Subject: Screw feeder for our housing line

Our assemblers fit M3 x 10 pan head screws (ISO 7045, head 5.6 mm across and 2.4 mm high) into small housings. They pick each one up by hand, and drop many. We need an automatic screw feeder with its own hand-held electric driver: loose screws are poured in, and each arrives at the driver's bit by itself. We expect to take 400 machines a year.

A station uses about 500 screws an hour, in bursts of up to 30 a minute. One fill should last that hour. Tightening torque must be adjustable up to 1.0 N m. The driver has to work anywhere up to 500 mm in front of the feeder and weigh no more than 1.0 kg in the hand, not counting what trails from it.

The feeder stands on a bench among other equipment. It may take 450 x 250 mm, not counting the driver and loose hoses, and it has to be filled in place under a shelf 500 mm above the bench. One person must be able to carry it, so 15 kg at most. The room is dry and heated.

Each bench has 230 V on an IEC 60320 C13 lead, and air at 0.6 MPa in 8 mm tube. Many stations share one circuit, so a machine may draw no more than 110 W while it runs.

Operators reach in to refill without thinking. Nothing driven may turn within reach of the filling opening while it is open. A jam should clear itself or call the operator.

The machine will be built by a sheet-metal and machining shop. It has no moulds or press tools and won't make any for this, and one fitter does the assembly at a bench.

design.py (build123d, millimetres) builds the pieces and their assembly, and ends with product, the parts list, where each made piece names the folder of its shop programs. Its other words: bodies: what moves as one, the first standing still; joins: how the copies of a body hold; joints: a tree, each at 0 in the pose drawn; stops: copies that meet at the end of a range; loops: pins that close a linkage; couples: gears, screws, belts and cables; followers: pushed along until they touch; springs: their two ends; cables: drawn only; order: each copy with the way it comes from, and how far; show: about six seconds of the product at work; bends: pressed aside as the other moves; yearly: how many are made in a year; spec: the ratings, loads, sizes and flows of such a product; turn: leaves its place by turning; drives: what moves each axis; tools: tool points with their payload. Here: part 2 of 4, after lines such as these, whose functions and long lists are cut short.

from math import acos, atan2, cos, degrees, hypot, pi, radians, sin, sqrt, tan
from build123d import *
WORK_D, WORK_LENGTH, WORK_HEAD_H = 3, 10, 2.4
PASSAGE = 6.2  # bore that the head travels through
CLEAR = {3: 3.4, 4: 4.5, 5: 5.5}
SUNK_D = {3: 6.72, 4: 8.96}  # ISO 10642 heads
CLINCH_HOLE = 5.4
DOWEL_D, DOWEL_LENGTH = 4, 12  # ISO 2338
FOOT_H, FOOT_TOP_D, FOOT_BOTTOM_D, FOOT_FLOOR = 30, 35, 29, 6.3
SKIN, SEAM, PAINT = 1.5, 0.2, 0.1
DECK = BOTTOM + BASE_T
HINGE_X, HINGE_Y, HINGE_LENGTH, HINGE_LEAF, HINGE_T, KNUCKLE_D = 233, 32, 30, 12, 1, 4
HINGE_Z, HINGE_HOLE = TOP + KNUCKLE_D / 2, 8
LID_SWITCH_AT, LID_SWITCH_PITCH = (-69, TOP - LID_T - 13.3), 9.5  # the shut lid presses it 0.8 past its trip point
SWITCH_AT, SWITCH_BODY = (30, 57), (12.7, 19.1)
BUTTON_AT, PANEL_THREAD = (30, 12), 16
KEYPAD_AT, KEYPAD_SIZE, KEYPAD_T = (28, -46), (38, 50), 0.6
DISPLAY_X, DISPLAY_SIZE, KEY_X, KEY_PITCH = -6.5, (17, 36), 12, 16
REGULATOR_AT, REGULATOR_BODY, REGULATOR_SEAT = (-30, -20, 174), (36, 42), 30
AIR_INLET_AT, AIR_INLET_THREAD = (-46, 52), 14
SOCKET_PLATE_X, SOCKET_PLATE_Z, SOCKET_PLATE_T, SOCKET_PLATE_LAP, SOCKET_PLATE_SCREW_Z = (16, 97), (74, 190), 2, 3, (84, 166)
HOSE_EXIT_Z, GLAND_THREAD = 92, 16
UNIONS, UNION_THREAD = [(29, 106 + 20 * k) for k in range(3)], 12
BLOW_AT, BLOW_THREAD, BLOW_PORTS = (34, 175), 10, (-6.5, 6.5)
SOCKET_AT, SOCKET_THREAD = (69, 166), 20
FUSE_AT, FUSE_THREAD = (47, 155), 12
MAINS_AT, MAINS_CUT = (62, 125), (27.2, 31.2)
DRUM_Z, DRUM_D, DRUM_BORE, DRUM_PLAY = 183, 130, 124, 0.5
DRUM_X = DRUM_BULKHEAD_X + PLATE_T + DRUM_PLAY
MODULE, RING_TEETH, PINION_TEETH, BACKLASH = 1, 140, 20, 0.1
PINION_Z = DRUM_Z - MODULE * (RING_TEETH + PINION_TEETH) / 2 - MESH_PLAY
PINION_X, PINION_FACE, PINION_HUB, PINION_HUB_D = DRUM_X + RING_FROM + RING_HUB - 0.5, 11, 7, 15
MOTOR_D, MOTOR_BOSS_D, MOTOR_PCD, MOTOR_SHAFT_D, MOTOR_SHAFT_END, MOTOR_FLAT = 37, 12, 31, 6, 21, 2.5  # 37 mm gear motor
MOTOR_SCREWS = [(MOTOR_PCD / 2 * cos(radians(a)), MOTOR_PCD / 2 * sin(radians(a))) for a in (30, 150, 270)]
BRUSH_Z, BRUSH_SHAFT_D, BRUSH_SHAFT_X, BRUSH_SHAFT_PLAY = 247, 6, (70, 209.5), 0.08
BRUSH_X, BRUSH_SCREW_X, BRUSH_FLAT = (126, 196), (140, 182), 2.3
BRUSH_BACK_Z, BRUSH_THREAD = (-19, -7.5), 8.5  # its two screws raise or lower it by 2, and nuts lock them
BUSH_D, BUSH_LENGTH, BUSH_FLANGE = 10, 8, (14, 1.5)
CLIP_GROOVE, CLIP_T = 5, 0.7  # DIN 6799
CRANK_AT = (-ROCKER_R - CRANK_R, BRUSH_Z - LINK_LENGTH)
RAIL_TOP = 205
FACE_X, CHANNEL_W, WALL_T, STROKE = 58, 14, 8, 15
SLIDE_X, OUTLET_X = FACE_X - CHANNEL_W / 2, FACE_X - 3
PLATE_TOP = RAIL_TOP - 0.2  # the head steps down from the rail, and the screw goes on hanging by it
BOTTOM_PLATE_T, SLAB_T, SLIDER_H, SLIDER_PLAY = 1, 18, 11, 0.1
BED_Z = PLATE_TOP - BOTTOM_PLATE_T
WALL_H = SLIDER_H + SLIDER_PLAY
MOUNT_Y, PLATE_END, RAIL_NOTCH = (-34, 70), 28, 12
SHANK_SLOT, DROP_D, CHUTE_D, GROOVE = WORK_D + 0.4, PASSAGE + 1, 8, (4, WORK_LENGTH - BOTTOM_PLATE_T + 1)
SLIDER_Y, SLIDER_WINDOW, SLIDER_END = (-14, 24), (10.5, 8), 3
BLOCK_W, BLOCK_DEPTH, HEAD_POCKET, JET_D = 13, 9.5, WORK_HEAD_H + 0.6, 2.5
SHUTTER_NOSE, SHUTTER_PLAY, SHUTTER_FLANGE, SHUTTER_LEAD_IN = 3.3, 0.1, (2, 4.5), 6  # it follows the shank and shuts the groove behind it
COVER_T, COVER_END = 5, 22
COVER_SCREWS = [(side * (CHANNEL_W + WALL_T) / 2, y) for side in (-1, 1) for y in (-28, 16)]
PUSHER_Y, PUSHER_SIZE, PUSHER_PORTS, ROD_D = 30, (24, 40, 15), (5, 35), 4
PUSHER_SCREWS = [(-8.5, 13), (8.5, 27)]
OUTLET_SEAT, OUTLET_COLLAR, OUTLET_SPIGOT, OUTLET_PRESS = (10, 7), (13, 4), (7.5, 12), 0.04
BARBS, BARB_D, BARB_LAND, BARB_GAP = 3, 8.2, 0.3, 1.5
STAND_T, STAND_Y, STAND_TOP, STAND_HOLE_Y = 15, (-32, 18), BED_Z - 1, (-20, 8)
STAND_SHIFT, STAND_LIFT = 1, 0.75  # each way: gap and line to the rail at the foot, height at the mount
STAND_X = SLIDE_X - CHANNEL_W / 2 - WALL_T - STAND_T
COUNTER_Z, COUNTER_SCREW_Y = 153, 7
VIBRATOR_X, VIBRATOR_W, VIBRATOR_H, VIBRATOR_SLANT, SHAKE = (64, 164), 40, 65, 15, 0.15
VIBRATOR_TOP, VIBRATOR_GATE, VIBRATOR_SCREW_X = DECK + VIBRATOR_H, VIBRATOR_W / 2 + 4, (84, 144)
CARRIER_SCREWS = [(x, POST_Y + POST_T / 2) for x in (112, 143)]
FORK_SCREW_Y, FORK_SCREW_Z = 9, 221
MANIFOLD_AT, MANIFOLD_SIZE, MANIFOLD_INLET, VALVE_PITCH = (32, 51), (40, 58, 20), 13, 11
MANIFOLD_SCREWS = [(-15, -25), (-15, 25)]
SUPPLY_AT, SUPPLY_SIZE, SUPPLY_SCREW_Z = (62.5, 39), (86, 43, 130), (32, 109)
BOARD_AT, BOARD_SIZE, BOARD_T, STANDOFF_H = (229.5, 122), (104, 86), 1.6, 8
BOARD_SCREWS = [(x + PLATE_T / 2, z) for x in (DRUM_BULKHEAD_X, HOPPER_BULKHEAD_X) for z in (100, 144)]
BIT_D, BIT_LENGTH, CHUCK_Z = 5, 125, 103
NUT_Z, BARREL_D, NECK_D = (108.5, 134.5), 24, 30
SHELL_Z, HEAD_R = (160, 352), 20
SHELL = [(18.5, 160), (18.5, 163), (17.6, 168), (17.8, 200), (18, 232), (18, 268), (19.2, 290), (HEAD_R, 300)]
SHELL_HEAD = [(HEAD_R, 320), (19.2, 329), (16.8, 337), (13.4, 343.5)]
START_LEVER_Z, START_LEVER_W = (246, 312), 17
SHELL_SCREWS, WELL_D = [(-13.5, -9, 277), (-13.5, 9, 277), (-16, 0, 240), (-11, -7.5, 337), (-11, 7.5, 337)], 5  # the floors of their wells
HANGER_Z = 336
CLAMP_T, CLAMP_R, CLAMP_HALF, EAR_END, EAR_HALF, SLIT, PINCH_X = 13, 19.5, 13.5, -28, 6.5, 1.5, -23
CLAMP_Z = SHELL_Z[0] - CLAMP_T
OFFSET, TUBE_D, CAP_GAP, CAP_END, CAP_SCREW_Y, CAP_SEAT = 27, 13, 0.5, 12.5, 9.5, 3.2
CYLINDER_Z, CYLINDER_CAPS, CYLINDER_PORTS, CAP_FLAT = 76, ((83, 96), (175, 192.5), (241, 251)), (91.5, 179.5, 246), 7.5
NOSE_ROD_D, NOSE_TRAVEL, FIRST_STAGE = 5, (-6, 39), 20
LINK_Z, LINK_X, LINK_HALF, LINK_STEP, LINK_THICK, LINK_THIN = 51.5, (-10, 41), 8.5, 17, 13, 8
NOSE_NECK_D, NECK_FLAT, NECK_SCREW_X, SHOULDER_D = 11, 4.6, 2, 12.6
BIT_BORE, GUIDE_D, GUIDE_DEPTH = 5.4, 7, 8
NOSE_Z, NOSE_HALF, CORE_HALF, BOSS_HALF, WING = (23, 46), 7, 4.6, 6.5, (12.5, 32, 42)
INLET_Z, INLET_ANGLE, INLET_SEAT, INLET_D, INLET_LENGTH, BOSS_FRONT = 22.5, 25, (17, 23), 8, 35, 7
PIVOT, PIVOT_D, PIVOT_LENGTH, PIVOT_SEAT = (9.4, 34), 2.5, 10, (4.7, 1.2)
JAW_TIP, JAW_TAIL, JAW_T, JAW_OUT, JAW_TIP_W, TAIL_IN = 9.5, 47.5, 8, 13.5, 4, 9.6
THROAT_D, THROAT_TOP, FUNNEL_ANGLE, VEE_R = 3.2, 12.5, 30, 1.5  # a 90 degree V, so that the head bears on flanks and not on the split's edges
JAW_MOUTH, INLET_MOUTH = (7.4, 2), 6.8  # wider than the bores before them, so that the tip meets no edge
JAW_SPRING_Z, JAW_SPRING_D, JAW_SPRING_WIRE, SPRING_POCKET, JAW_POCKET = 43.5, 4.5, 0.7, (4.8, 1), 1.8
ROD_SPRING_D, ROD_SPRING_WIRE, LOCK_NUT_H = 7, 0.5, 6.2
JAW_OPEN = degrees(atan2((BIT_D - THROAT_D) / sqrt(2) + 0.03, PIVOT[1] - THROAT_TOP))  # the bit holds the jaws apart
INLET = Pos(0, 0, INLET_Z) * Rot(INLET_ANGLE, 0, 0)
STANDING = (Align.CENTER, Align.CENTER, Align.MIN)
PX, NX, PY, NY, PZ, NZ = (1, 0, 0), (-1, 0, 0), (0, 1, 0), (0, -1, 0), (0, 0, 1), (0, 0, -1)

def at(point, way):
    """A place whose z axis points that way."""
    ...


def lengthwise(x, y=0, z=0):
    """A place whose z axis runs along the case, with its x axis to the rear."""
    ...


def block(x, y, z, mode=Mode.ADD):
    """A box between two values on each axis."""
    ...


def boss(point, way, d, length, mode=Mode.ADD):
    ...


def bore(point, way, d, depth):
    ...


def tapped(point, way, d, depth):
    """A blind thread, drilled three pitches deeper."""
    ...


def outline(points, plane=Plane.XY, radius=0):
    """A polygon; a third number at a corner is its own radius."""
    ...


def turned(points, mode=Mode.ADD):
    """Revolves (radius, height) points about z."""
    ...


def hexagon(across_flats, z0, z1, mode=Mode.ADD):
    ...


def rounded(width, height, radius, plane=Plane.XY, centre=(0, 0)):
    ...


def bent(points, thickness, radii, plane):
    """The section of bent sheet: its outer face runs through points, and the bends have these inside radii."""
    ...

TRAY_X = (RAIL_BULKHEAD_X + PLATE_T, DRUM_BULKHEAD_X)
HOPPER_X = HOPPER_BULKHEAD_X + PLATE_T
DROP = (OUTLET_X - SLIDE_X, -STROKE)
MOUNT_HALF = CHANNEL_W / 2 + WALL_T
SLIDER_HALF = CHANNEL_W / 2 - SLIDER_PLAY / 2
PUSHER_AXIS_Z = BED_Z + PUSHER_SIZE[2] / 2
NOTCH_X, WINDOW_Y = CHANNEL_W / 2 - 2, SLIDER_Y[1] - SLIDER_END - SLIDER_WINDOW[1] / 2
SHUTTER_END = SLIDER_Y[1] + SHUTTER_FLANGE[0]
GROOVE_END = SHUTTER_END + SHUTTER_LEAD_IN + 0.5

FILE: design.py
def make_separator_stand():
    with BuildPart() as stand:
        block((0, STAND_T), STAND_Y, (DECK, STAND_TOP))
        for y in STAND_HOLE_Y:
            tapped((STAND_T / 2, y, DECK), PZ, 4, 12)
            with BuildSketch(Plane.YZ):
                with Locations((y, BED_Z - SLAB_T / 2)):
                    SlotCenterToCenter(2 * STAND_LIFT, CLEAR[4], rotation=90)
            extrude(amount=STAND_T, mode=Mode.SUBTRACT)
        for side in (-1, 1):
            bore((0, DROP[1] + side * COUNTER_SCREW_Y, COUNTER_Z), PX, CLEAR[3], STAND_T)
    return stand.part


def make_separator_mount():
    with BuildPart() as mount:
        block((-MOUNT_HALF, MOUNT_HALF), MOUNT_Y, (-SLAB_T, 0))
        extrude(rounded(2 * WALL_T, RAIL_NOTCH, 3, centre=(NOTCH_X + WALL_T, 0)), -SLAB_T, mode=Mode.SUBTRACT)  # the rail's end
        block((DROP[0] - GROOVE[0] / 2, DROP[0] + GROOVE[0] / 2), (DROP[1], GROOVE_END), (-GROOVE[1], 0), Mode.SUBTRACT)  # way of shank and shutter
        bore((DROP[0], GROOVE_END, 0), NZ, *GROOVE)
        bore((*DROP, 0), NZ, CHUTE_D, SLAB_T)
        bore((*DROP, -SLAB_T), PZ, *OUTLET_SEAT)
        for x, y in COVER_SCREWS:
            tapped((x, y, 0), NZ, 3, 9)
        for x, y in PUSHER_SCREWS:
            tapped((x, PUSHER_Y + y, 0), NZ, 3, 7)
        for y in STAND_HOLE_Y:
            tapped((-MOUNT_HALF, y, -SLAB_T / 2), PX, 4, 10.5)
    return mount.part


def make_bottom_plate():
    face, half, gap = CHANNEL_W / 2, SHANK_SLOT / 2, RAIL_NOTCH / 2
    with BuildPart() as plate:
        extrude(rounded(2 * MOUNT_HALF, PLATE_END - MOUNT_Y[0], 1, centre=(0, (PLATE_END + MOUNT_Y[0]) / 2)), BOTTOM_PLATE_T)
        mouth = [(MOUNT_HALF + 1, gap), (face, gap, 0.8), (face, half + 0.4), (face - 0.8, half)]
        slot = [(DROP[0] - half, half, half - 0.1), (DROP[0] - half, DROP[1]), (DROP[0] + half, DROP[1]), (DROP[0] + half, -half)]
        extrude(outline(mouth + slot + [(x, -y, *r) for x, y, *r in mouth[::-1]]), BOTTOM_PLATE_T, mode=Mode.SUBTRACT)
        bore((*DROP, 0), PZ, DROP_D, BOTTOM_PLATE_T)  # here the head loses its hold
        extrude(rounded(GROOVE[0] + 0.4, 2 * (PLATE_END - SLIDER_Y[1] + STROKE + 1), 0.5, centre=(DROP[0], PLATE_END)), BOTTOM_PLATE_T, mode=Mode.SUBTRACT)  # for the shutter's flange
        for x, y in COVER_SCREWS:
            bore((x, y, 0), PZ, CLEAR[3], BOTTOM_PLATE_T)
    return plate.part


def make_separator_cover():
    with BuildPart() as cover:
        block((-MOUNT_HALF, MOUNT_HALF), (MOUNT_Y[0], COVER_END), (0, WALL_H + COVER_T))
        block((-CHANNEL_W / 2, CHANNEL_W / 2), (MOUNT_Y[0], COVER_END), (0, WALL_H), Mode.SUBTRACT)  # guides the slider
        block((0, MOUNT_HALF), (-RAIL_NOTCH / 2, RAIL_NOTCH / 2), (0, WALL_H), Mode.SUBTRACT)  # lets the rail in
        bore((*DROP, WALL_H), PZ, 5, COVER_T)  # M5 blow port
        for x, y in COVER_SCREWS:
            bore((x, y, 0), PZ, CLEAR[3], WALL_H + COVER_T)
    return cover.part


def make_slider():
    with BuildPart() as slider:
        block((-SLIDER_HALF, SLIDER_HALF), SLIDER_Y, (0, SLIDER_H))
        extrude(rounded(2 * BLOCK_DEPTH, BLOCK_W + 0.2, 2.5, centre=(SLIDER_HALF, 0)), SLIDER_H, mode=Mode.SUBTRACT)
        extrude(rounded(*SLIDER_WINDOW, 2, centre=(0, WINDOW_Y)), SLIDER_H, mode=Mode.SUBTRACT)
        bore((0, SLIDER_Y[1], PUSHER_AXIS_Z - PLATE_TOP), NY, ROD_D + 1, SLIDER_END)  # two nuts on the rod set the pocket to the rail
        bore((SLIDER_HALF - BLOCK_DEPTH / 2, SLIDER_Y[0], SLIDER_H / 2), PY, 3, -SLIDER_Y[0])
    return slider.part


def make_shutter():
    near, far = (DROP[0] + side * (GROOVE[0] / 2 - SHUTTER_PLAY) for side in (-1, 1))
    rod_z, flange = PUSHER_AXIS_Z - BED_Z, SHUTTER_FLANGE[1]
    side = [(SHUTTER_NOSE, SHUTTER_PLAY - GROOVE[1]), (SHUTTER_END, SHUTTER_PLAY - GROOVE[1]), (SHUTTER_END, rod_z + flange - 0.5), (SLIDER_Y[1], rod_z + flange - 0.5),
            (SLIDER_Y[1], -SHUTTER_PLAY, 1.25), (SHUTTER_NOSE, -SHUTTER_PLAY)]
    with BuildPart() as shutter:
        extrude(outline(side, Plane.YZ.offset(near)), far - near, dir=PX)
        block((-flange, near), (SLIDER_Y[1], SHUTTER_END), (rod_z - flange, rod_z + flange - 0.5))
        bore((0, SLIDER_Y[1], rod_z), PY, CLEAR[ROD_D], SHUTTER_FLANGE[0])
    return shutter.part


def make_pickup_block():
    back = SLIDER_HALF - BLOCK_DEPTH
    with BuildPart() as pick:
        extrude(outline([(back, -BLOCK_W / 2, 3), (SLIDER_HALF, -BLOCK_W / 2), (SLIDER_HALF, BLOCK_W / 2), (back, BLOCK_W / 2, 3)]), SLIDER_H)
        bore((DROP[0], 0, 0), PZ, PASSAGE, HEAD_POCKET)  # takes one head, and is open toward the rail
        block((DROP[0], SLIDER_HALF), (-PASSAGE / 2, PASSAGE / 2), (0, HEAD_POCKET), Mode.SUBTRACT)
        fillet([e for e in pick.edges() if abs(e.center().Z - HEAD_POCKET) < 0.01 and e.center().X < SLIDER_HALF - 0.1], 0.5)
        bore((DROP[0], 0, 0), PZ, JET_D, SLIDER_H)  # meets the blow port at the end of the stroke
    return pick.part


def funnel(z, mouth):
    """A 60 degree lead-in to the screw's passage."""
    turned([(0, z), (mouth / 2, z), (0, z - mouth / 2 / tan(radians(30)))], Mode.SUBTRACT)


def barbs(end, way):
    """The (radius, height) points of a hose spigot, from its free end to its root; way: 1 if the root is the higher."""
    (spigot, length), pitch = OUTLET_SPIGOT, OUTLET_SPIGOT[1] / BARBS
    barb = [(spigot, 0), (BARB_D, pitch - BARB_GAP - BARB_LAND), (BARB_D, pitch - BARB_GAP), (spigot, pitch - BARB_GAP)]
    return [(d / 2, end + way * (k * pitch + z)) for k in range(BARBS) for d, z in barb] + [(spigot / 2, end + way * length)]


def make_hose_outlet():
    seat, (collar, collar_h) = (OUTLET_SEAT[0] + OUTLET_PRESS) / 2, OUTLET_COLLAR
    top, end = OUTLET_SEAT[1] - 0.1, -collar_h - OUTLET_SPIGOT[1]
    with BuildPart() as outlet:
        turned([(0, top), (seat - 0.4, top), (seat, top - 0.8), (seat, 0), (collar / 2, 0), (collar / 2, -collar_h), *barbs(end, 1)[::-1], (0, end)])
        bore((0, 0, end), PZ, PASSAGE, top - end)
        funnel(top, CHUTE_D + 0.2)
    return outlet.part


# ---------------------------------------------------------------- hand tool


def make_clamp():
    split_x = OFFSET - CAP_GAP
    with BuildPart() as clamp:
        with BuildSketch() as plan:
            Circle(CLAMP_R)
            add(outline([(0, -CLAMP_HALF), (split_x, -CLAMP_HALF), (split_x, CLAMP_HALF), (0, CLAMP_HALF)]))
            add(outline([(0, -EAR_HALF), (0, EAR_HALF), (EAR_END, EAR_HALF, 1.5), (EAR_END, -EAR_HALF, 1.5)]))
            fillet([v for v in plan.vertices() if abs(hypot(v.X, v.Y) - CLAMP_R) < 0.01 and abs(v.Y) > 1], 3.5)
        extrude(amount=CLAMP_T)
        bore((0, 0, 0), PZ, NECK_D, CLAMP_T)
        bore((OFFSET, 0, 0), PZ, TUBE_D, CLAMP_T)
        block((EAR_END, 0), (-SLIT / 2, SLIT / 2), (0, CLAMP_T), Mode.SUBTRACT)
        bore((PINCH_X, 0, CLAMP_T / 2), NY, 4, EAR_HALF)
        bore((PINCH_X, 0, CLAMP_T / 2), PY, CLEAR[4], EAR_HALF)
        for side in (-1, 1):
            tapped((split_x, side * CAP_SCREW_Y, CLAMP_T / 2), NX, 3, 7.5)
    return clamp.part


def make_clamp_cap():
    with BuildPart() as cap:
        extrude(outline([(CAP_GAP, -CLAMP_HALF), (CAP_END, -CLAMP_HALF, 0.8), (CAP_END, CLAMP_HALF, 0.8), (CAP_GAP, CLAMP_HALF)]), CLAMP_T)
        bore((0, 0, 0), PZ, TUBE_D, CLAMP_T)
        for side in (-1, 1):
            bore((CAP_END, side * CAP_SCREW_Y, CLAMP_T / 2), NX, CLEAR[3], CAP_END)
            bore((CAP_END, side * CAP_SCREW_Y, CLAMP_T / 2), NX, 6, CAP_SEAT)
    return cap.part


def make_link_plate():
    with BuildPart() as plate:
        extrude(rounded(LINK_X[1] - LINK_X[0], 2 * LINK_HALF, 4, centre=(sum(LINK_X) / 2, 0)), LINK_THICK)
        block((LINK_STEP, LINK_X[1]), (-LINK_HALF, LINK_HALF), (LINK_THIN, LINK_THICK), Mode.SUBTRACT)
        bore((0, 0, 0), PZ, NOSE_NECK_D, LINK_THICK)
        bore((OFFSET, 0, 0), PZ, CLEAR[NOSE_ROD_D], LINK_THICK)
        bore((NECK_SCREW_X, 0, LINK_THICK / 2), NY, 3, LINK_HALF)
    return plate.part


def on_inlet(along, out):
    """(y, z) of a point so far up the inlet's axis and so far in front of it."""
    point = (INLET * Pos(0, -out, along)).position
    return point.Y, point.Z


NECK_TOP = LINK_Z + LINK_THICK
BOSS_FOOT = (-(NOSE_Z[0] - INLET_Z) * tan(radians(INLET_ANGLE)) - BOSS_FRONT / cos(radians(INLET_ANGLE)), NOSE_Z[0])
BOSS_EDGE = on_inlet(INLET_SEAT[1], BOSS_FRONT)
BOSS_ROOT = (-NOSE_HALF, BOSS_EDGE[1] + (-NOSE_HALF - BOSS_EDGE[0]) * tan(radians(INLET_ANGLE)))
NOSE_PLAN = [(BOSS_HALF, NOSE_Z[0]), (WING[0], WING[1]), (WING[0], WING[2]), (WING[0] + WING[2] - NOSE_Z[1], NOSE_Z[1])]
JAW_SLOT = JAW_T + 0.2
PASSAGE_TOP = INLET_Z + 7


def make_nose_body():
    r = NOSE_NECK_D / 2 - 0.015
    with BuildPart() as nose:
        extrude(outline(NOSE_PLAN + [(-x, z) for x, z in NOSE_PLAN[::-1]], Plane.XZ), NOSE_HALF, both=True)
        extrude(outline([(-NOSE_HALF, NOSE_Z[0]), BOSS_FOOT, BOSS_EDGE, BOSS_ROOT], Plane.YZ), BOSS_HALF, both=True)
        turned([(0, NOSE_Z[1]), (SHOULDER_D / 2, NOSE_Z[1]), (SHOULDER_D / 2, LINK_Z), (r, LINK_Z), (r, NECK_TOP - 0.4), (r - 0.4, NECK_TOP), (0, NECK_TOP)])
        for side in (-1, 1):
            block((side * CORE_HALF, side * 2 * WING[0]), (-JAW_SLOT / 2, JAW_SLOT / 2), NOSE_Z, Mode.SUBTRACT)
            bore((side * CORE_HALF, 0, NOSE_Z[1]), (side, 0, 0), JAW_SLOT, WING[0])  # run-out of the slot
            bore((side * CORE_HALF, 0, JAW_SPRING_Z), (-side, 0, 0), *SPRING_POCKET)
            bore((side * PIVOT[0], 0, PIVOT[1]), NY, PIVOT_D, NOSE_HALF)
            bore((side * PIVOT[0], -NOSE_HALF, PIVOT[1]), PY, *PIVOT_SEAT)
            bore((side * PIVOT[0], 0, PIVOT[1]), PY, 2, NOSE_HALF)
        block((-r, r), (-NECK_FLAT, -2 * r), (LINK_Z, NECK_TOP), Mode.SUBTRACT)
        bore((0, 0, NOSE_Z[0]), PZ, BIT_BORE, NECK_TOP)
        bore((0, 0, NECK_TOP), NZ, GUIDE_D, GUIDE_DEPTH)
        bore((0, 0, NECK_TOP), NZ, GUIDE_D - 0.2, GUIDE_DEPTH + 0.6)
        bore((0, 0, NOSE_Z[0]), PZ, PASSAGE, PASSAGE_TOP - NOSE_Z[0])
        up = INLET.z_axis.direction
        bore((0, *on_inlet(0, 0)), up, PASSAGE, INLET_SEAT[1])
        bore((0, *on_inlet(INLET_SEAT[0], 0)), up, INLET_D, INLET_SEAT[1] - INLET_SEAT[0] + 8)
        bore((0, *on_inlet(sum(INLET_SEAT) / 2, 0)), -INLET.y_axis.direction, 3, BOSS_FRONT)
    return nose.part


def make_inlet_tube():
    r = INLET_D / 2 - 0.015
    with BuildPart() as tube:
        turned([(0, 0), (r - 0.3, 0), (r, 0.3), (r, INLET_LENGTH - OUTLET_SPIGOT[1]), *barbs(INLET_LENGTH, -1)[::-1], (0, INLET_LENGTH)])
        bore((0, 0, 0), PZ, PASSAGE, INLET_LENGTH)
        funnel(INLET_LENGTH, INLET_MOUTH)
    return tube.part


JAW_TOP = NOSE_Z[0] - 0.4
JAW_PLAN = [(0.02, JAW_TIP), (JAW_TIP_W, JAW_TIP), (JAW_OUT, PIVOT[1] - 2, 3), (JAW_OUT, JAW_TAIL, 1), (TAIL_IN, JAW_TAIL, 0.5), (TAIL_IN, PIVOT[1] + 5, 2), (CORE_HALF + 1, PIVOT[1] + 2, 2),
            (CORE_HALF + 1, PIVOT[1] - 3, 3), (CORE_HALF, NOSE_Z[0] + 5, 3), (CORE_HALF, JAW_TOP), (0.02, JAW_TOP)]


def vee(low, high, flare):
    """A 90 degree groove with a round root, whose flanks open upward from the throat by the angle flare."""
    with BuildPart() as groove:
        with BuildSketch(Plane.XY.offset(low)):
            across = THROAT_D + 2 * (low - THROAT_TOP) * tan(radians(flare))
            Rectangle(across, across, rotation=45)
        extrude(amount=high - low, taper=-flare)
        fillet([e for e in groove.edges() if abs(e.center().Y) < 0.01 and e.center().X > 0], VEE_R)
    return groove.part


def make_jaw():
    with BuildPart() as passage:
        add([vee(JAW_TIP, THROAT_TOP + 1, 0), vee(THROAT_TOP - 0.3, JAW_TOP, FUNNEL_ANGLE)])
        turned([(0, JAW_TIP), (PASSAGE / 2, JAW_TIP), (PASSAGE / 2, JAW_TOP - JAW_MOUTH[1]), (JAW_MOUTH[0] / 2, JAW_TOP), (0, JAW_TOP)], Mode.INTERSECT)
    with BuildPart() as jaw:
        extrude(outline(JAW_PLAN, Plane.XZ), JAW_T / 2, both=True)
        add(passage.part, mode=Mode.SUBTRACT)
        bore((CORE_HALF - 1.1, -JAW_T / 2, JAW_TOP + 1.1), PY, 3.4, JAW_T)  # clears the edge of the nose body
        bore((PIVOT[0], -JAW_T / 2, PIVOT[1]), PY, PIVOT_D + 0.1, JAW_T)
        bore((TAIL_IN, 0, JAW_SPRING_Z), PX, SPRING_POCKET[0], JAW_POCKET)
    return jaw.part


def coil(outer, wire, length):
    with BuildPart() as spring:
        Cylinder(outer / 2, length, align=STANDING)
        bore((0, 0, 0), PZ, outer - 2 * wire, length)
    return spring.part


JAW_SPRING_LENGTH = TAIL_IN - CORE_HALF + SPRING_POCKET[1] + JAW_POCKET - (JAW_SPRING_Z - PIVOT[1] + JAW_SPRING_D / 2) * tan(radians(JAW_OPEN))
ROD_SPRING_Z = LINK_Z + LINK_THIN + LOCK_NUT_H


def make_jaw_spring():
    return coil(JAW_SPRING_D, JAW_SPRING_WIRE, JAW_SPRING_LENGTH)


def make_rod_spring():
    return coil(ROD_SPRING_D, ROD_SPRING_WIRE, CYLINDER_Z - ROD_SPRING_Z)


def make_controller():  # the bare board
    with BuildPart() as board:
        extrude(rounded(*BOARD_SIZE, 2), BOARD_T)
        for x, z in BOARD_SCREWS:
            bore((x - BOARD_AT[0], z - BOARD_AT[1], 0), PZ, 3.2, BOARD_T)
    return board.part


# ---------------------------------------------------------------- bought: fasteners


def shank(d, length):
    turned([(0, 0), (d / 2, 0), (d / 2, 0.12 * d - length), (0.38 * d, -length), (0, -length)])


def make_cap_screw(d, length):
    head, key = {2: (3.8, 1.5), 3: (5.5, 2.5), 4: (7, 3)}[d]
    with BuildPart() as screw:
        shank(d, length)
        turned([(0, 0), (head / 2, 0), (head / 2, 0.9 * d), (0.45 * head, d), (0, d)])
        hexagon(key, 0.45 * d, d, Mode.SUBTRACT)
    return screw.part


def make_pan_screw(d, length, head=5.6, height=2.4):
    with BuildPart() as screw:
        shank(d, length)
        turned([(0, 0), (head / 2, 0), (head / 2, 0.45 * height), (0.29 * head, height), (0, height)])
        with Locations((0, 0, 0.45 * height)):  # cross recess
            for turn in (0, 90):
                Box(0.55 * head, 0.2 * d, height, rotation=(0, 0, turn), align=STANDING, mode=Mode.SUBTRACT)
    return screw.part


def make_button_screw(d, length):
    with BuildPart() as screw:
        shank(d, length)
        turned([(0, 0), (0.95 * d, 0), (0.95 * d, 0.25), (0.86 * d, 0.22 * d), (0.45 * d, 0.55 * d), (0, 0.55 * d)])
        hexagon(2, 0.2 * d, d, Mode.SUBTRACT)
    return screw.part


def make_sunk_screw(d, length):
    with BuildPart() as screw:
        shank(d, length)
        turned([(0, 0), (SUNK_D[d] / 2, 0), (d / 2, (d - SUNK_D[d]) / 2), (0, (d - SUNK_D[d]) / 2)])
        hexagon(0.5 + d / 2, -0.44 * d, 0, Mode.SUBTRACT)
    return screw.part


def make_set_screw(d, length):
    with BuildPart() as screw:
        shank(d, length)
        hexagon(d / 2, -0.39 * min(length, 4), 0, Mode.SUBTRACT)
    return screw.part


def make_shoulder_screw(d, length, thread_d, thread_length, head, height):
    with BuildPart() as screw:
        shank(thread_d, length + thread_length)
        boss((0, 0, 0), NZ, d - 0.04, length)
        boss((0, 0, 0), PZ, head, height)
        hexagon(thread_d * 0.7, height * 0.4, height, Mode.SUBTRACT)
    return screw.part


def make_nut(d, across_flats, height, insert=0):
    with BuildPart() as nut:
        hexagon(across_flats, 0, height)
        r, corner = across_flats / 2, across_flats / sqrt(3)
        turned([(0, 0), (r, 0), (corner + 0.1, 0.15 * height), (corner + 0.1, 0.85 * height), (r, height), (0, height)], Mode.INTERSECT)
        if insert:
            turned([(0, height), (r - 0.2, height), (r - 0.2, height + insert - 0.5), (r - 0.7, height + insert), (0, height + insert)])
        bore((0, 0, 0), PZ, d, height + insert)
    return nut.part


def make_washer(hole, outside, thickness):
    with BuildPart() as washer:
        Cylinder(outside / 2, thickness, align=STANDING)
        Hole(hole / 2)
    return washer.part


def make_clinch_nut():
    with BuildPart() as nut:
        turned([(2, -0.9), (CLINCH_HOLE / 2, -0.9), (CLINCH_HOLE / 2, 0), (3.95, 0), (3.95, 2), (2, 2)])
    return nut.part


def make_stud():
    with BuildPart() as stud:
        turned([(0, 0), (2, 0), (2, 11.5), (1.55, 12), (0, 12)])
    return stud.part


def make_dowel():
    r = DOWEL_D / 2
    with BuildPart() as dowel:
        turned([(0, 0), (r - 0.4, 0), (r, 0.4), (r, DOWEL_LENGTH - 0.4), (r - 0.4, DOWEL_LENGTH), (0, DOWEL_LENGTH)])
    return dowel.part


def make_e_clip():
    with BuildPart() as clip:
        Cylinder(5.5, CLIP_T, align=STANDING)
        bore((0, 0, 0), PZ, CLIP_GROOVE, CLIP_T)
        block((0, 6), (-2.1, 2.1), (0, CLIP_T), Mode.SUBTRACT)
    return clip.part


def make_standoff():
    with BuildPart() as standoff:
        hexagon(5, 0, STANDOFF_H)
        shank(3, 6)
        bore((0, 0, STANDOFF_H), NZ, 3, 6)
    return standoff.part


def make_bush():
    (flange, t), r = BUSH_FLANGE, BRUSH_SHAFT_D / 2
    with BuildPart() as bush:
        turned([(r, t), (flange / 2, t), (flange / 2, 0), (BUSH_D / 2 + 0.015, 0), (BUSH_D / 2 + 0.015, t - BUSH_LENGTH), (r, t - BUSH_LENGTH)])
    return bush.part


def make_bit_bush():
    with BuildPart() as bush:
        turned([(BIT_D / 2 + 0.04, 0), (GUIDE_D / 2 + 0.015, 0), (GUIDE_D / 2 + 0.015, 0.3 - GUIDE_DEPTH), (GUIDE_D / 2 - 0.2, -GUIDE_DEPTH), (BIT_D / 2 + 0.04, -GUIDE_DEPTH)])
    return bush.part


# ---------------------------------------------------------------- bought: case fittings


def make_foot():
    with BuildPart() as foot:
        turned([(CLEAR[4] / 2, 0), (FOOT_TOP_D / 2, 0), (FOOT_BOTTOM_D / 2, -FOOT_H, 1.5), (7, -FOOT_H), (6.5, -FOOT_FLOOR), (CLEAR[4] / 2, -FOOT_FLOOR)])
    return foot.part


def hinge_leaf(side, knuckles):
    """One leaf, about the pin's axis; knuckles: which fifths of the length it owns."""
    step, r = HINGE_LENGTH / 5, KNUCKLE_D / 2
    block((side * (r + 0.2), side * HINGE_LEAF), (-HINGE_LENGTH / 2, HINGE_LENGTH / 2), (-r, HINGE_T - r))
    for k in knuckles:
        y = (k * step - HINGE_LENGTH / 2 + 0.05 * (k > 0), (k + 1) * step - HINGE_LENGTH / 2 - 0.05 * (k < 4))
        boss((0, y[0], 0), PY, KNUCKLE_D, y[1] - y[0])
        block((0, side * (r + 0.2)), y, (-r, HINGE_T - r))
    for k in (-1, 1):
        bore((side * HINGE_HOLE, k * HINGE_HOLE, -r), PZ, CLEAR[3], HINGE_T)


def make_hinge_fixed_leaf():
    with BuildPart() as leaf:
        hinge_leaf(-1, (0, 2, 4))
        boss((0, -HINGE_LENGTH / 2, 0), PY, 2, HINGE_LENGTH)
    return leaf.part


def make_hinge_moving_leaf():
    with BuildPart() as leaf:
        hinge_leaf(1, (1, 3))
        bore((0, -HINGE_LENGTH / 2, 0), PY, 2.08, HINGE_LENGTH)
    return leaf.part


def snap_body(width, height, depth, wall):
    """The body of a snap-in part, with a barb on each end behind the wall."""
    block((-width / 2, width / 2), (-height / 2, height / 2), (-depth, 0))
    for side in (-1, 1):
        barb = [(side * height / 2, -wall), (side * (height / 2 + 0.7), -wall), (side * height / 2, -wall - 5)]
        extrude(outline(barb, Plane.YZ), 3, both=True)


def make_switch_body():
    with BuildPart() as switch:
        snap_body(*SWITCH_BODY, 11, SKIN + 2 * PAINT)
        extrude(rounded(15, 21, 1), 2)
        block((-5.1, 5.1), (-8.1, 8.1), (0, 2), Mode.SUBTRACT)
        for y in (-3.5, 3.5):
            block((-2.4, 2.4), (y - 0.4, y + 0.4), (-17, -11))
    return switch.part


def make_switch_rocker():
    with BuildPart() as rocker:
        extrude(outline([(-8, 0), (8, 0), (8, 3.4), (0, 2.4), (-8, 2.2)], Plane.YZ), 5, both=True)
    return rocker.part


def make_feed_button():
    with BuildPart() as button:
        turned([(0, -22), (6, -22), (6, -12), (PANEL_THREAD / 2, -12), (PANEL_THREAD / 2, 0), (10, 0), (10, 0.6), (7, 2), (6.2, 2), (6.2, 1.6), (6, 1.6), (5.6, 2.6), (0, 3)])
    return button.part


def make_keypad():
    with BuildPart() as keypad:
        extrude(rounded(*KEYPAD_SIZE, 1.5), KEYPAD_T)
        extrude(rounded(*DISPLAY_SIZE, 1, centre=(DISPLAY_X, 0)), KEYPAD_T / 2, mode=Mode.SUBTRACT)
        extrude(rounded(DISPLAY_SIZE[0] - 2, DISPLAY_SIZE[1] - 2, 1, centre=(DISPLAY_X, 0)), KEYPAD_T, mode=Mode.SUBTRACT)
        with Locations((KEY_X, 0, KEYPAD_T)), GridLocations(0, KEY_PITCH, 1, 3):  # embossed keys
            Cone(4.2, 3, 0.8, align=STANDING)
    return keypad.part


def make_display():
    with BuildPart() as display:
        extrude(rounded(*DISPLAY_SIZE, 1, Plane.XY.offset(KEYPAD_T / 2), (DISPLAY_X, 0)), -10.7)
    return display.part


def make_mains_inlet():  # IEC 60320 C14 with fuse drawer
    with BuildPart() as inlet:
        snap_body(MAINS_CUT[0] - 0.2, MAINS_CUT[1] - 0.2, 18, SOCKET_PLATE_T + 0.1)
        extrude(rounded(MAINS_CUT[0] + 3, MAINS_CUT[1] + 3, 2), 2.5)
        extrude(outline([(-12, -4), (12, -4), (12, 7), (7, 12), (-7, 12), (-12, 7)], Plane.XY.offset(2.5)), -16, mode=Mode.SUBTRACT)
        block((-9, 9), (-13, -6), (2.5, 3.2))
        for x, y in ((-7, 2), (7, 2), (0, 6)):
            block((x - 1, x + 1), (y - 2, y + 2), (-24, -1))
    return inlet.part


def make_driver_socket():
    r = SOCKET_THREAD / 2
    with BuildPart() as socket:
        turned([(0, -13), (r - 3, -13), (r - 3, -8), (r, -8), (r, 0), (r + 1.5, 0), (r + 1.5, 2), (r, 2), (r, 7), (0, 7)])
    return socket.part


def make_fuse_holder():  # for a 5 x 20 fuse
    r = FUSE_THREAD / 2
    with BuildPart() as holder:
        turned([(0, -24), (4.5, -24), (4.5, -10), (r, -10), (r, 0), (7.5, 0), (7.5, 2.5), (6, 2.5), (6, 10, 1), (0, 10)])
        for x in (-3, 3):
            block((x - 0.4, x + 0.4), (-1.4, 1.4), (-29, -24))
    return holder.part


def make_hose_gland():
    with BuildPart() as gland:
        turned([(0, -8), (GLAND_THREAD / 2, -8), (GLAND_THREAD / 2, 0), (7.6, 0), (7.6, 5.5), (10.65, 5.5), (10.65, 19), (7.6, 25), (0, 25)])
        hexagon(19, 0, 3.5)
        bore((0, 0, -8), PZ, 10.4, 33)
    return gland.part


def make_grommet(hole, inside, wall, lip):
    r = hole / 2
    with BuildPart() as grommet:
        turned([(inside / 2, 2), (r + 2, 2, 0.8), (r + 2, 0), (r, 0), (r, -wall), (r + lip, -wall), (r + lip, -wall - 2, 0.8), (inside / 2, -wall - 2)])
    return grommet.part


def make_earth_lug():
    with BuildPart() as lug:
        Cylinder(4, 0.8, align=STANDING)
        block((-2, 2), (0, 9), (0, 0.8))
        block((-2, 2), (7, 13), (0, 3.5))
        bore((0, 0, 0), PZ, 4.3, 0.8)
    return lug.part


def make_power_supply():
    length, width, height = SUPPLY_SIZE
    with BuildPart() as supply:
        block((0, length), (-width / 2, width / 2), (0, height))
        block((8, length), (0, width / 2), (height - 14, height), Mode.SUBTRACT)
        block((12, 80), (0, 12), (height - 14, height - 1))  # terminal strip, behind the rear panel
        with Locations(Plane.XZ.offset(-width / 2)), Locations((length / 2, height / 2)), GridLocations(11, 50, 7, 2):
            Box(4, 40, 2, mode=Mode.SUBTRACT)
        for z in SUPPLY_SCREW_Z:
            bore((0, 0, z), PX, 3, 5)
    return supply.part


# ---------------------------------------------------------------- bought: air


def push_in(point, way, tube, length):
    """The socket and release collar of a push-in fitting."""
    point, way, d = Vector(point), Vector(way).normalized(), tube + 7
    boss(point, way, d, length - 4)
    boss(point, way, d - 4, length)
    boss(point + way * (length - 2), way, d - 1, 2)
    bore(point + way * length, -way, tube, length - 2)


GAUGE_Z = 5


def make_regulator_body():
    half_x, half_y = (v / 2 for v in REGULATOR_BODY)
    with BuildPart() as body:
        block((-half_x, half_x), (-half_y, half_y), (-22, 25))
        chamfer(body.edges().filter_by(Axis.Z), 2)
        for side in (-1, 1):
            with BuildSketch(Plane.XZ.offset(side * half_y)):
                RegularPolygon(10.5, 8, major_radius=False, rotation=22.5)
            extrude(amount=side * 1.5)
            bore((0, -side * (half_y + 1.5), 0), (0, side, 0), 13.2, 11)  # G1/4
            for y in (-10, 10):
                bore((side * half_x, y, -14), (-side, 0, 0), 3, 2)
                bore((side * (half_x - 2), y, -14), (-side, 0, 0), 4, 2)
        bore((0, -half_y, 0), PY, 6, 2 * half_y)
        bore((-half_x, 0, GAUGE_Z), PX, 9.7, 6)  # G1/8
        bore((0, 0, -22), PZ, 32, 8)  # thread of the bowl
        bore((0, 0, -22), PZ, 8, 15)  # thread of the filter
        bore((0, 0, 25), NZ, 32, 6)  # thread of the bonnet
    return body.part


def make_regulator_face():
    with BuildPart() as face:
        extrude(outline([(0, -19), (2, -19), (4, -14), (4, 14), (2, 19), (0, 19)], Plane.XY.offset(-22)), 47)
        for y in (-10, 10):
            boss((0, y, -14), NX, 2.9, 2.02)
            with Locations(at((-2.02, y, -14), NX)):
                Cone(1.8, 1.2, 1.8, align=STANDING)
        bore((0, 0, GAUGE_Z), PX, 10, 4)
    return face.part


def make_regulator_bonnet():
    with BuildPart() as bonnet:
        extrude(rounded(42, 42, 5, Plane.XY.offset(25)), REGULATOR_SEAT - 25)
        boss((0, 0, 25), NZ, 32, 5)
        turned([(0, REGULATOR_SEAT), (15, REGULATOR_SEAT), (15, 42), (13, 42), (13, 43), (14.9, 43), (14.6, 71, 3), (0, 71)])  # panel thread and knob
    return bonnet.part


def make_regulator_nut():
    with BuildPart() as nut:
        turned([(15, 0), (20, 0), (20, 8, 1), (15, 8)])
        with PolarLocations(21, 12):
            Cylinder(2, 8, align=STANDING, mode=Mode.SUBTRACT)
    return nut.part


def make_regulator_gauge():
    with BuildPart() as gauge:
        extrude(rounded(27, 27, 2), 12)
        bore((0, 0, 12), NZ, 23, 1)
        boss((0, 0, 0), NZ, 9.7, 9)
    return gauge.part


def make_regulator_bowl():
    with BuildPart() as bowl:
        turned([(16, -15), (16, -22), (18, -22), (17, -78, 7), (5, -81), (4, -92), (0, -92), (0, -78.5), (14.8, -75.5, 5), (15.6, -26), (14, -24), (14, -15)])
    return bowl.part


def make_filter_element():
    with BuildPart() as element:
        turned([(0, -8), (4, -8), (4, -14), (9, -14), (9, -46), (13, -48), (13, -51), (5, -51), (5, -54), (0, -54)])
    return element.part


def quarter_inch_stem():
    boss((0, 0, 0), NZ, 13.2, 8)  # G1/4
    hexagon(14, 0, 5)

def make_supply_elbow():
    with BuildPart() as elbow:
        quarter_inch_stem()
        boss((0, 0, 5), PZ, 14, 6)
        boss((0, 0, 11), PZ, 11, 7)
        boss((0, 0, 18), PX, 10.8, 9)
        with Locations((0, 0, 18)):
            Sphere(5.8)
        push_in((8, 0, 18), PX, 8, 19)
        bore((0, 0, -8), PZ, 6, 28)
        bore((-1, 0, 18), PX, 5, 12)
    return elbow.part


def make_hand_valve():  # when shut, it vents the machine's side
    with BuildPart() as valve:
        quarter_inch_stem()
        boss((0, 0, 5), PZ, 16, 23)
        boss((6, 0, 16.5), PX, 10, 5)
        boss((11, 0, 16.5), PX, 20, 8)  # knob
        push_in((0, 0, 28), PZ, 8, 16)
        bore((0, 0, -8), PZ, 6, 40)
    return valve.part


def make_inlet_elbow():
    with BuildPart() as elbow:
        boss((0, 0, 0), PZ, 17, 2)
        push_in((0, 0, 3), (1, 0, 1), 8, 11)
        block((-20, 20), (-20, 20), (-20, 0), Mode.SUBTRACT)
        boss((0, 0, 0), NZ, AIR_INLET_THREAD, 8)
        bore((0, 0, -8), PZ, 6, 7)
        bore((0, 0, -8), PZ, 4.5, 14)
    return elbow.part


def make_bulkhead_union():
    with BuildPart() as union:
        boss((0, 0, 0), NZ, UNION_THREAD, 16)
        hexagon(14, 0, 3)
        push_in((0, 0, 3), PZ, 4, 8)
        bore((0, 0, -16), PZ, 4, 10)
        bore((0, 0, -16), PZ, 2.5, 27)
    return union.part


BANJO_Z, BANJO_REACH = 7.25, 20.5


def banjo_stem():
    boss((0, 0, 0), NZ, 5, 3.5)  # M5
    hexagon(8, 0, 2.5)
    boss((0, 0, 2.5), PZ, 6, 9.5)
    hexagon(8, 12, 17)
    bore((0, 0, -3.5), PZ, 2, 12)
    bore((0, 0, BANJO_Z), PX, 2, 4)


def make_banjo_bolt():
    with BuildPart() as bolt:
        banjo_stem()
    return bolt.part


def make_throttle_needle():
    with BuildPart() as needle:
        banjo_stem()
        boss((0, 0, 17), PZ, 3, 8)
        hexagon(7, 18.5, 21)
        turned([(0, 24), (2.8, 24), (3.25, 24.5), (3.25, 29.5), (2.8, 30), (0, 30)])
    return needle.part


def make_banjo_body():
    with BuildPart() as body:
        boss((0, 0, 2.5), PZ, 9.5, 9.5)
        boss((0, 0, BANJO_Z), PX, 7.5, 7)
        push_in((6, 0, BANJO_Z), PX, 4, BANJO_REACH - 6)
        bore((0, 0, 2.5), PZ, 6, 9.5)
        bore((0, 0, BANJO_Z), PX, 2, 10)
    return body.part


def make_blow_throttle():
    with BuildPart() as throttle:
        boss((0, 0, 0), PZ, BLOW_THREAD, 7)
        boss((0, 0, 7), PZ, 4, 5)
        turned([(0, 12), (4.5, 12), (5, 12.5), (5, 18.5), (4.5, 19), (0, 19)])
        extrude(rounded(26, 12, 3), -8)
        for x in BLOW_PORTS:
            push_in((x, 0, -8), NZ, 4, 12)
        bore((BLOW_PORTS[0] - 1, 0, -4), PX, 2, BLOW_PORTS[1] - BLOW_PORTS[0] + 2)
        for x in BLOW_PORTS:
            bore((x, 0, -3.5), NZ, 1.5, 8)
    return throttle.part


def make_valve_manifold():
    length, width, height = MANIFOLD_SIZE
    with BuildPart() as manifold:
        block((-length / 2, length / 2), (-width / 2, width / 2), (0, height))
        push_in((MANIFOLD_INLET, -width / 2, height / 2), NY, 6, 12)
        bore((MANIFOLD_INLET, -width / 2 - 3, height / 2), PY, 4.5, width)
        for x, y in MANIFOLD_SCREWS:
            bore((x, y, 0), PZ, CLEAR[3], height)
            bore((x, y, height), NZ, 6, height - 6)
    return manifold.part


VALVE_PORTS, VALVE_H = (-13, -2), 30


def make_solenoid_valve():
    with BuildPart() as valve:
        block((-22, 16), (-5, 5), (0, 18))
        block((16, 42), (-5, 5), (1, 19))
        block((-19, 4), (-5, 5), (18, VALVE_H - 3))
        for x in VALVE_PORTS:
            boss((x, 0, VALVE_H - 3), PZ, 9, 3)
            bore((x, 0, VALVE_H), NZ, 4, 10)
    return valve.part


def make_blanking_plug():
    with BuildPart() as plug:
        turned([(0, -10), (1.6, -10), (2, -9), (2, 0), (3, 0), (3, 5, 0.5), (0, 5)])
    return plug.part


def make_pusher_body():
    width, length, height = PUSHER_SIZE
    with BuildPart() as body:
        block((-width / 2, width / 2), (0, length), (-height / 2, height / 2))
        bore((0, 9, 0), PY, 10, STROKE + 6)
        bore((0, 0, 0), PY, ROD_D + 0.06, length - 3)
        for y in PUSHER_PORTS:
            bore((0, y, height / 2), NZ, 5, 4)
            bore((0, y, height / 2), NZ, 1.5, height / 2)
        for x, y in PUSHER_SCREWS:
            bore((x, y, -height / 2), PZ, CLEAR[3], height)
    return body.part


def make_pusher_rod():
    with BuildPart() as rod:
        boss((0, 9 + STROKE, 0), PY, 9.94, 6)
        boss((0, 9 + STROKE, 0), NY, ROD_D, 9 + STROKE + PUSHER_Y - SLIDER_Y[1] + 7)
    return rod.part


PISTON_Z, PISTON_H = CYLINDER_CAPS[0][1] + NOSE_TRAVEL[1], 8


def make_nose_cylinder():
    with BuildPart() as cylinder:
        boss((0, 0, CYLINDER_Z), PZ, 9.5, 8)
        boss((0, 0, CYLINDER_CAPS[0][0]), PZ, TUBE_D, CYLINDER_CAPS[2][1] - CYLINDER_CAPS[0][0])
        for z0, z1 in CYLINDER_CAPS:
            with BuildSketch(Plane.XY.offset(z0)):
                Circle(8.5)
                Rectangle(2 * CAP_FLAT, 14, mode=Mode.INTERSECT)
            extrude(amount=z1 - z0)
        bore((0, 0, CYLINDER_CAPS[0][1]), PZ, 10, NOSE_TRAVEL[1] - NOSE_TRAVEL[0] + PISTON_H)
        bore((0, 0, CYLINDER_Z), PZ, NOSE_ROD_D + 0.06, CYLINDER_PORTS[1] - CYLINDER_Z + 1)
        bore((0, 0, CYLINDER_CAPS[1][1]), PZ, 10, CYLINDER_CAPS[2][0] - CYLINDER_CAPS[1][1])
        bore((0, 0, CYLINDER_CAPS[2][0]), PZ, 3, 6)
        for z in CYLINDER_PORTS:
            bore((CAP_FLAT, 0, z), NX, 5, 4)
            bore((CAP_FLAT, 0, z), NX, 1.5, CAP_FLAT)
    return cylinder.part


ROD_END = LINK_Z - LOCK_NUT_H


def make_nose_rod():
    with BuildPart() as rod:
        boss((0, 0, PISTON_Z), PZ, 9.94, PISTON_H)
        boss((0, 0, ROD_END), PZ, NOSE_ROD_D, PISTON_Z - ROD_END)
    return rod.part


# ---------------------------------------------------------------- bought: drives and sensors


def make_gear_motor():
    with BuildPart() as motor:
        turned([(0, 58), (5, 58), (5, 56), (17, 56, 1.5), (17, 25), (MOTOR_D / 2, 25), (MOTOR_D / 2, 0), (MOTOR_BOSS_D / 2, 0), (MOTOR_BOSS_D / 2, -6), (0, -6)])
        bore((0, 0, -6), PZ, MOTOR_SHAFT_D + 0.02, 22)
        for side in (-1, 1):
            block((side * 12 - 1.5, side * 12 + 1.5), (-0.4, 0.4), (56, 60))
            for x, y in MOTOR_SCREWS:
                bore((x, side * y, 0), PZ, 3, 5)
    return motor.part


def make_motor_shaft():
    with BuildPart() as shaft:
        boss((0, 0, -MOTOR_SHAFT_END), PZ, MOTOR_SHAFT_D - 0.03, MOTOR_SHAFT_END + 16)
        block((MOTOR_FLAT, 4), (-3, 3), (-MOTOR_SHAFT_END, -8), Mode.SUBTRACT)
    return shaft.part


VIBRATOR_BAR, LEAF_T = 10, 0.9  # the leaves are chosen so that rail and post resonate just above the drive frequency
VIBRATOR_LEAN = tan(radians(VIBRATOR_SLANT))


def leaf_x(end, z):
    """The inner face of a leaf spring at the left (0) or right (1) end, at height z over the deck."""
    return (VIBRATOR_X[0] + 2, VIBRATOR_X[1] - 2 - VIBRATOR_H * VIBRATOR_LEAN)[end] + z * VIBRATOR_LEAN


def make_vibrator_base():
    with BuildPart() as base:
        extrude(outline([(leaf_x(0, 0), 0), (leaf_x(1, 0), 0), (leaf_x(1, 24), 24), (leaf_x(0, 24), 24)], Plane.XZ), VIBRATOR_W / 2, both=True)
        for end, out in ((0, -LEAF_T), (1, LEAF_T)):
            z0, z1 = 4, VIBRATOR_H - 1
            extrude(outline([(leaf_x(end, z0), z0), (leaf_x(end, z0) + out, z0), (leaf_x(end, z1) + out, z1), (leaf_x(end, z1), z1)], Plane.XZ), VIBRATOR_W / 2 - 4, both=True)
        block((112, 142), (-17, 17), (24, 50))  # electromagnet
        for x in VIBRATOR_SCREW_X:
            bore((x, 0, 0), PZ, 4, 11)
    return base.part


def make_vibrator_top():
    gap, low = SHAKE / cos(radians(VIBRATOR_SLANT)), VIBRATOR_H - VIBRATOR_BAR
    with BuildPart() as top:
        extrude(outline([(leaf_x(0, low) + gap, low), (leaf_x(1, low) - gap, low), (leaf_x(1, VIBRATOR_H) - gap, VIBRATOR_H), (leaf_x(0, VIBRATOR_H) + gap, VIBRATOR_H)], Plane.XZ), VIBRATOR_W / 2, both=True)
        block((103, 111), (-15, 15), (28, low))  # armature
        for x, y in CARRIER_SCREWS:
            bore((x, y, VIBRATOR_H), NZ, 4, 8.5)
    return top.part


def make_brush_back():
    low, high = BRUSH_BACK_Z
    with BuildPart() as back:
        block(BRUSH_X, (-3, 3), BRUSH_BACK_Z)
        block((BRUSH_X[0] + 1, BRUSH_X[1] - 1), (-1.5, 1.5), (low, low + 2.5), Mode.SUBTRACT)
        for x in BRUSH_SCREW_X:
            bore((x, 0, high), NZ, 3, BRUSH_THREAD)
    return back.part


def make_bristles():
    (left, right), low, reach = BRUSH_X, BRUSH_BACK_Z[0], RAIL_TOP + WORK_HEAD_H + 0.2 - BRUSH_Z
    with BuildPart() as bristles:
        extrude(outline([(left + 1, low), (left + 1, low + 2.5), (right - 1, low + 2.5), (right - 1, low), (right - 4, reach), (left + 4, reach)], Plane.XZ), 1.5, both=True)
    return bristles.part


MICRO_SIZE, MICRO_FOOT, MICRO_PIVOT, MICRO_ROLLER = (19.8, 10.2, 6.4), 2.9, (-7, 6), (16, 10.9, 4.8)  # subminiature microswitch


def make_lid_switch():
    length, height, width = MICRO_SIZE
    with BuildPart() as switch:
        block((-length / 2, length / 2), (-MICRO_FOOT, height - MICRO_FOOT), (0, width))
        block((MICRO_PIVOT[0] - 1.5, MICRO_PIVOT[0] + 2), (MICRO_PIVOT[1] - 1.5, height), (1.2, width - 1.2), Mode.SUBTRACT)
        bore((*MICRO_PIVOT, 0), PZ, 1.3, width)
        for side in (-1, 1):
            bore((side * LID_SWITCH_PITCH / 2, 0, 0), PZ, 2.35, width)
    return switch.part


def make_lid_switch_lever():
    (x, y), (reach, rise, d), width = MICRO_PIVOT, MICRO_ROLLER, MICRO_SIZE[2]
    with BuildPart() as lever:
        extrude(bent([(x, y), (x, y + 2), (reach, rise)], 0.3, [0.3], Plane.XY.offset(1.4)), width - 2.8, dir=PZ)
        boss((x, y, 0), PZ, 1.2, width)
        boss((reach, rise, 1.4), PZ, d, width - 2.8)
    return lever.part


def make_fork_sensor():
    with BuildPart() as fork:
        block((-13, 13), (RAIL_TOP - 2, FORK_SCREW_Z + 4), (-7, 0))
        block((-7.5, 7.5), (RAIL_TOP - 2, RAIL_TOP + 9), (-7, 0), Mode.SUBTRACT)
        for side in (-1, 1):
            bore((side * FORK_SCREW_Y, FORK_SCREW_Z, 0), NZ, CLEAR[3], 7)
    return fork.part


def make_ring_sensor():
    back = STAND_X + STAND_T - OUTLET_X
    with BuildPart() as ring:
        extrude(outline([(back, -10.5), (9, -10.5, 5), (9, 10.5, 5), (back, 10.5)], Plane.XY.offset(-5)), 10)
        bore((0, 0, -5), PZ, 10.5, 10)
        for side in (-1, 1):
            bore((back, side * COUNTER_SCREW_Y, 0), PX, 3, 6)
    return ring.part


# ---------------------------------------------------------------- bought: electric driver

LEVER_PIVOT = (-17.5, START_LEVER_Z[1] - 8)


def lever_plan(grow, y):
    with BuildSketch(Plane.XZ.offset(-y)) as plan:
        with Locations((0, sum(START_LEVER_Z) / 2)):
            SlotOverall(START_LEVER_Z[1] - START_LEVER_Z[0] + 2 * grow, START_LEVER_W + 2 * grow, rotation=90)
    return plan.sketch


def driver_shell(side):
    """One moulded half: ribbed grip, swelling head, and a rim round the start lever."""
    with BuildSketch(Plane.XZ) as section:
        with BuildLine():
            Polyline(SHELL[2], SHELL[1], SHELL[0], (14.5, SHELL_Z[0]), (14.5, 296), (16, 302), (16, 326), (7, 344), (7, SHELL_Z[1]), (10.5, SHELL_Z[1]), (12.8, 349.5), (14, 344), SHELL_HEAD[-1])
            Spline(SHELL_HEAD[::-1], tangents=((0.45, -1), (0, -1)))
            Line(SHELL_HEAD[0], SHELL[-1])
            Spline(SHELL[:-4:-1], tangents=((0, -1), (0, -1)))
            Polyline(SHELL[-3:1:-1])
        make_face()
    revolve(section.sketch, Axis.Z)
    for z in range(172, 229, 6):  # grip ribs
        turned([(17.3, z), (18.1, z - 2.9), (18.1, z + 2.9)], Mode.SUBTRACT)
    extrude(lever_plan(2.2, -14), 6.4, dir=NY)
    extrude(lever_plan(0.4, -16), 8, dir=NY, mode=Mode.SUBTRACT)
    bore((0, 0, 232), PZ, 29, 64)
    bore((-HEAD_R, 0, HANGER_Z), PX, 1.8, 2 * HEAD_R)
    block((-10, 10), (-18.2, -25), (317.5, 328.5), Mode.SUBTRACT)  # recess of the rating plate
    block((side * 0.1, -side * 30), (-30, 30), (SHELL_Z[0] - 1, SHELL_Z[1] + 1), Mode.SUBTRACT)


def make_driver_left_shell():
    with BuildPart() as shell:
        driver_shell(-1)
        for k in range(4):  # vents
            with Locations(Pos(-18, -7, 313 + 4.6 * k) * Rot(25, 0, 0)):
                Box(10, 8, 1.4, mode=Mode.SUBTRACT)
        for point in SHELL_SCREWS:
            bore(point, NX, WELL_D, HEAD_R)
    return shell.part


def make_shell_screw():  # the head alone
    with BuildPart() as screw:
        add(make_pan_screw(2, 2, head=4, height=1.6))
        split(bisect_by=Plane.XY, keep=Keep.TOP)
    return screw.part


def make_driver_right_shell():
    with BuildPart() as shell:
        driver_shell(1)
        extrude(rounded(10, 18, 2, Plane.YZ.offset(HEAD_R - 2), (-2, 320)), 2.2)  # seat of the reversing switch
    return shell.part


def make_reversing_switch():
    with BuildPart() as switch:
        extrude(rounded(7, 13, 1.5, Plane.YZ.offset(HEAD_R + 0.2), (-2, 320)), 1.2)
    return switch.part


def make_rating_plate():
    with BuildPart() as plate:
        extrude(rounded(17, 10.6, 1.5, Plane.XZ.offset(18.2), (0, 323)), 1.2)
    return plate.part


def make_start_lever():
    with BuildPart() as lever:
        extrude(lever_plan(0, -19.2), 3.8, dir=NY)
        fillet(lever.faces().sort_by(Axis.Y)[0].edges(), 2.5)
        boss((-START_LEVER_W / 2, LEVER_PIVOT[0] - 0.6, LEVER_PIVOT[1]), PX, 4.1, START_LEVER_W)
    return lever.part


def make_driver_motor():  # brushless motor and two-stage planetary gearbox
    with BuildPart() as motor:
        turned([(0, 196), (14.5, 196), (14.5, 230), (12, 230), (12, 233), (14, 233), (14, 292), (5, 292), (5, 297), (0, 297)])
    return motor.part


def make_clutch_case():
    with BuildPart() as case:
        turned([(5.55, NUT_Z[0] + 1), (9, NUT_Z[0] + 1), (9, NUT_Z[1]), (BARREL_D / 2, NUT_Z[1]), (BARREL_D / 2, CLAMP_Z), (NECK_D / 2, CLAMP_Z), (NECK_D / 2, SHELL_Z[0]),
                (14.5, SHELL_Z[0]), (14.5, 196), (10, 196), (10, 170), (5.55, 170)])
    return case.part


def make_torque_nut():
    with BuildPart() as nut:
        turned([(9, NUT_Z[0]), (10, NUT_Z[0]), (10, 111), (14, 111, 1), (14, 125.5), (13, 126), (14, 126.5), (14, NUT_Z[1], 0.8), (9, NUT_Z[1])])
        with Locations((0, 0, NUT_Z[0])), PolarLocations(14.6, 14):
            Cylinder(1.6, NUT_Z[1] - NUT_Z[0], align=STANDING, mode=Mode.SUBTRACT)
    return nut.part


def make_driver_spindle():
    with BuildPart() as spindle:
        turned([(0, CHUCK_Z), (7, CHUCK_Z), (7.5, CHUCK_Z + 0.5), (7.5, NUT_Z[0] + 0.9), (5.5, NUT_Z[0] + 0.9), (5.5, 170.1), (9.5, 170.1), (9.5, 195.9), (0, 195.9)])
        hexagon(6.4, CHUCK_Z, BIT_LENGTH, Mode.SUBTRACT)  # 6.35 hexagon, DIN 3126
    return spindle.part


def make_bit():
    with BuildPart() as bit:
        turned([(0, 0), (0.4, 0), (BIT_D / 2, 4.2), (BIT_D / 2, CHUCK_Z + 1), (0, CHUCK_Z + 1)])
        hexagon(6.35, CHUCK_Z + 1, BIT_LENGTH)
        for k in range(4):  # PH1 flutes
            with Locations(Rot(0, 0, 90 * k + 45) * Pos(0.55, 0, 0) * Rot(0, 14, 0) * Rot(0, 0, -45)):
                Box(4, 4, 12, align=Align.MIN, mode=Mode.SUBTRACT)
    return bit.part


def make_hanger():
    half = [(13, 0, HANGER_Z), (18.8, 0, HANGER_Z + 1), (18.8, -3, 360), (16.5, -7, 383)]
    loop = [(9.2 * sin(radians(a)), -10 + a / 120, 402.6 + 9.2 * cos(radians(a))) for a in range(-150, 151, 50)]
    with BuildPart() as hanger:
        with BuildLine() as wire:
            FilletPolyline((11, 0, HANGER_Z), (19, 0, HANGER_Z), (19, -1, HANGER_Z + 8), radius=1.5)
            Spline((19, -1, HANGER_Z + 8), *half[2:], (9, -10.5, 391.5), *loop, (-9, -8.5, 391.5), *((-x, y, z) for x, y, z in half[:1:-1]), (-19, -1, HANGER_Z + 8), tangents=((0, -1, 8), (0, 1, -8)))
            FilletPolyline((-19, -1, HANGER_Z + 8), (-19, 0, HANGER_Z), (-11, 0, HANGER_Z), radius=1.5)
        with BuildSketch(Plane.YZ.offset(11)):
            with Locations((0, HANGER_Z)):
                Circle(0.85)
        sweep(path=wire.wire())
    return hanger.part


PLUG_TOP = 412


def make_plug_ring():
    with BuildPart() as ring:
        turned([(0, 346), (7, 346), (7, SHELL_Z[1] + 0.6), (9.3, SHELL_Z[1] + 0.6), (9.3, 361), (7, 362), (7, 366), (0, 366)])
        with Locations((0, 0, SHELL_Z[1] + 1)), PolarLocations(9.5, 24, start_angle=7):
            Box(0.9, 0.9, 5, rotation=(0, 0, 45), align=STANDING, mode=Mode.SUBTRACT)
    return ring.part


def make_plug_boot():
    with BuildPart() as boot:
        turned([(0, 366), (8.8, 366, 1), (8.8, 382, 2), (6.5, 388, 2), (5.8, PLUG_TOP, 1.5), (0, PLUG_TOP)])
    return boot.part


# ---------------------------------------------------------------- places

SIDES = (-1, 1)
DRUM = lengthwise(DRUM_X, 0, DRUM_Z)
MESH = Rot(0, 0, 180 / PINION_TEETH)
PINION = lengthwise(PINION_X, 0, PINION_Z) * MESH
DRUM_MOTOR = lengthwise(HOPPER_X, 0, PINION_Z)
BRUSH_MOTOR = lengthwise(TRAY_X[0], *CRANK_AT)
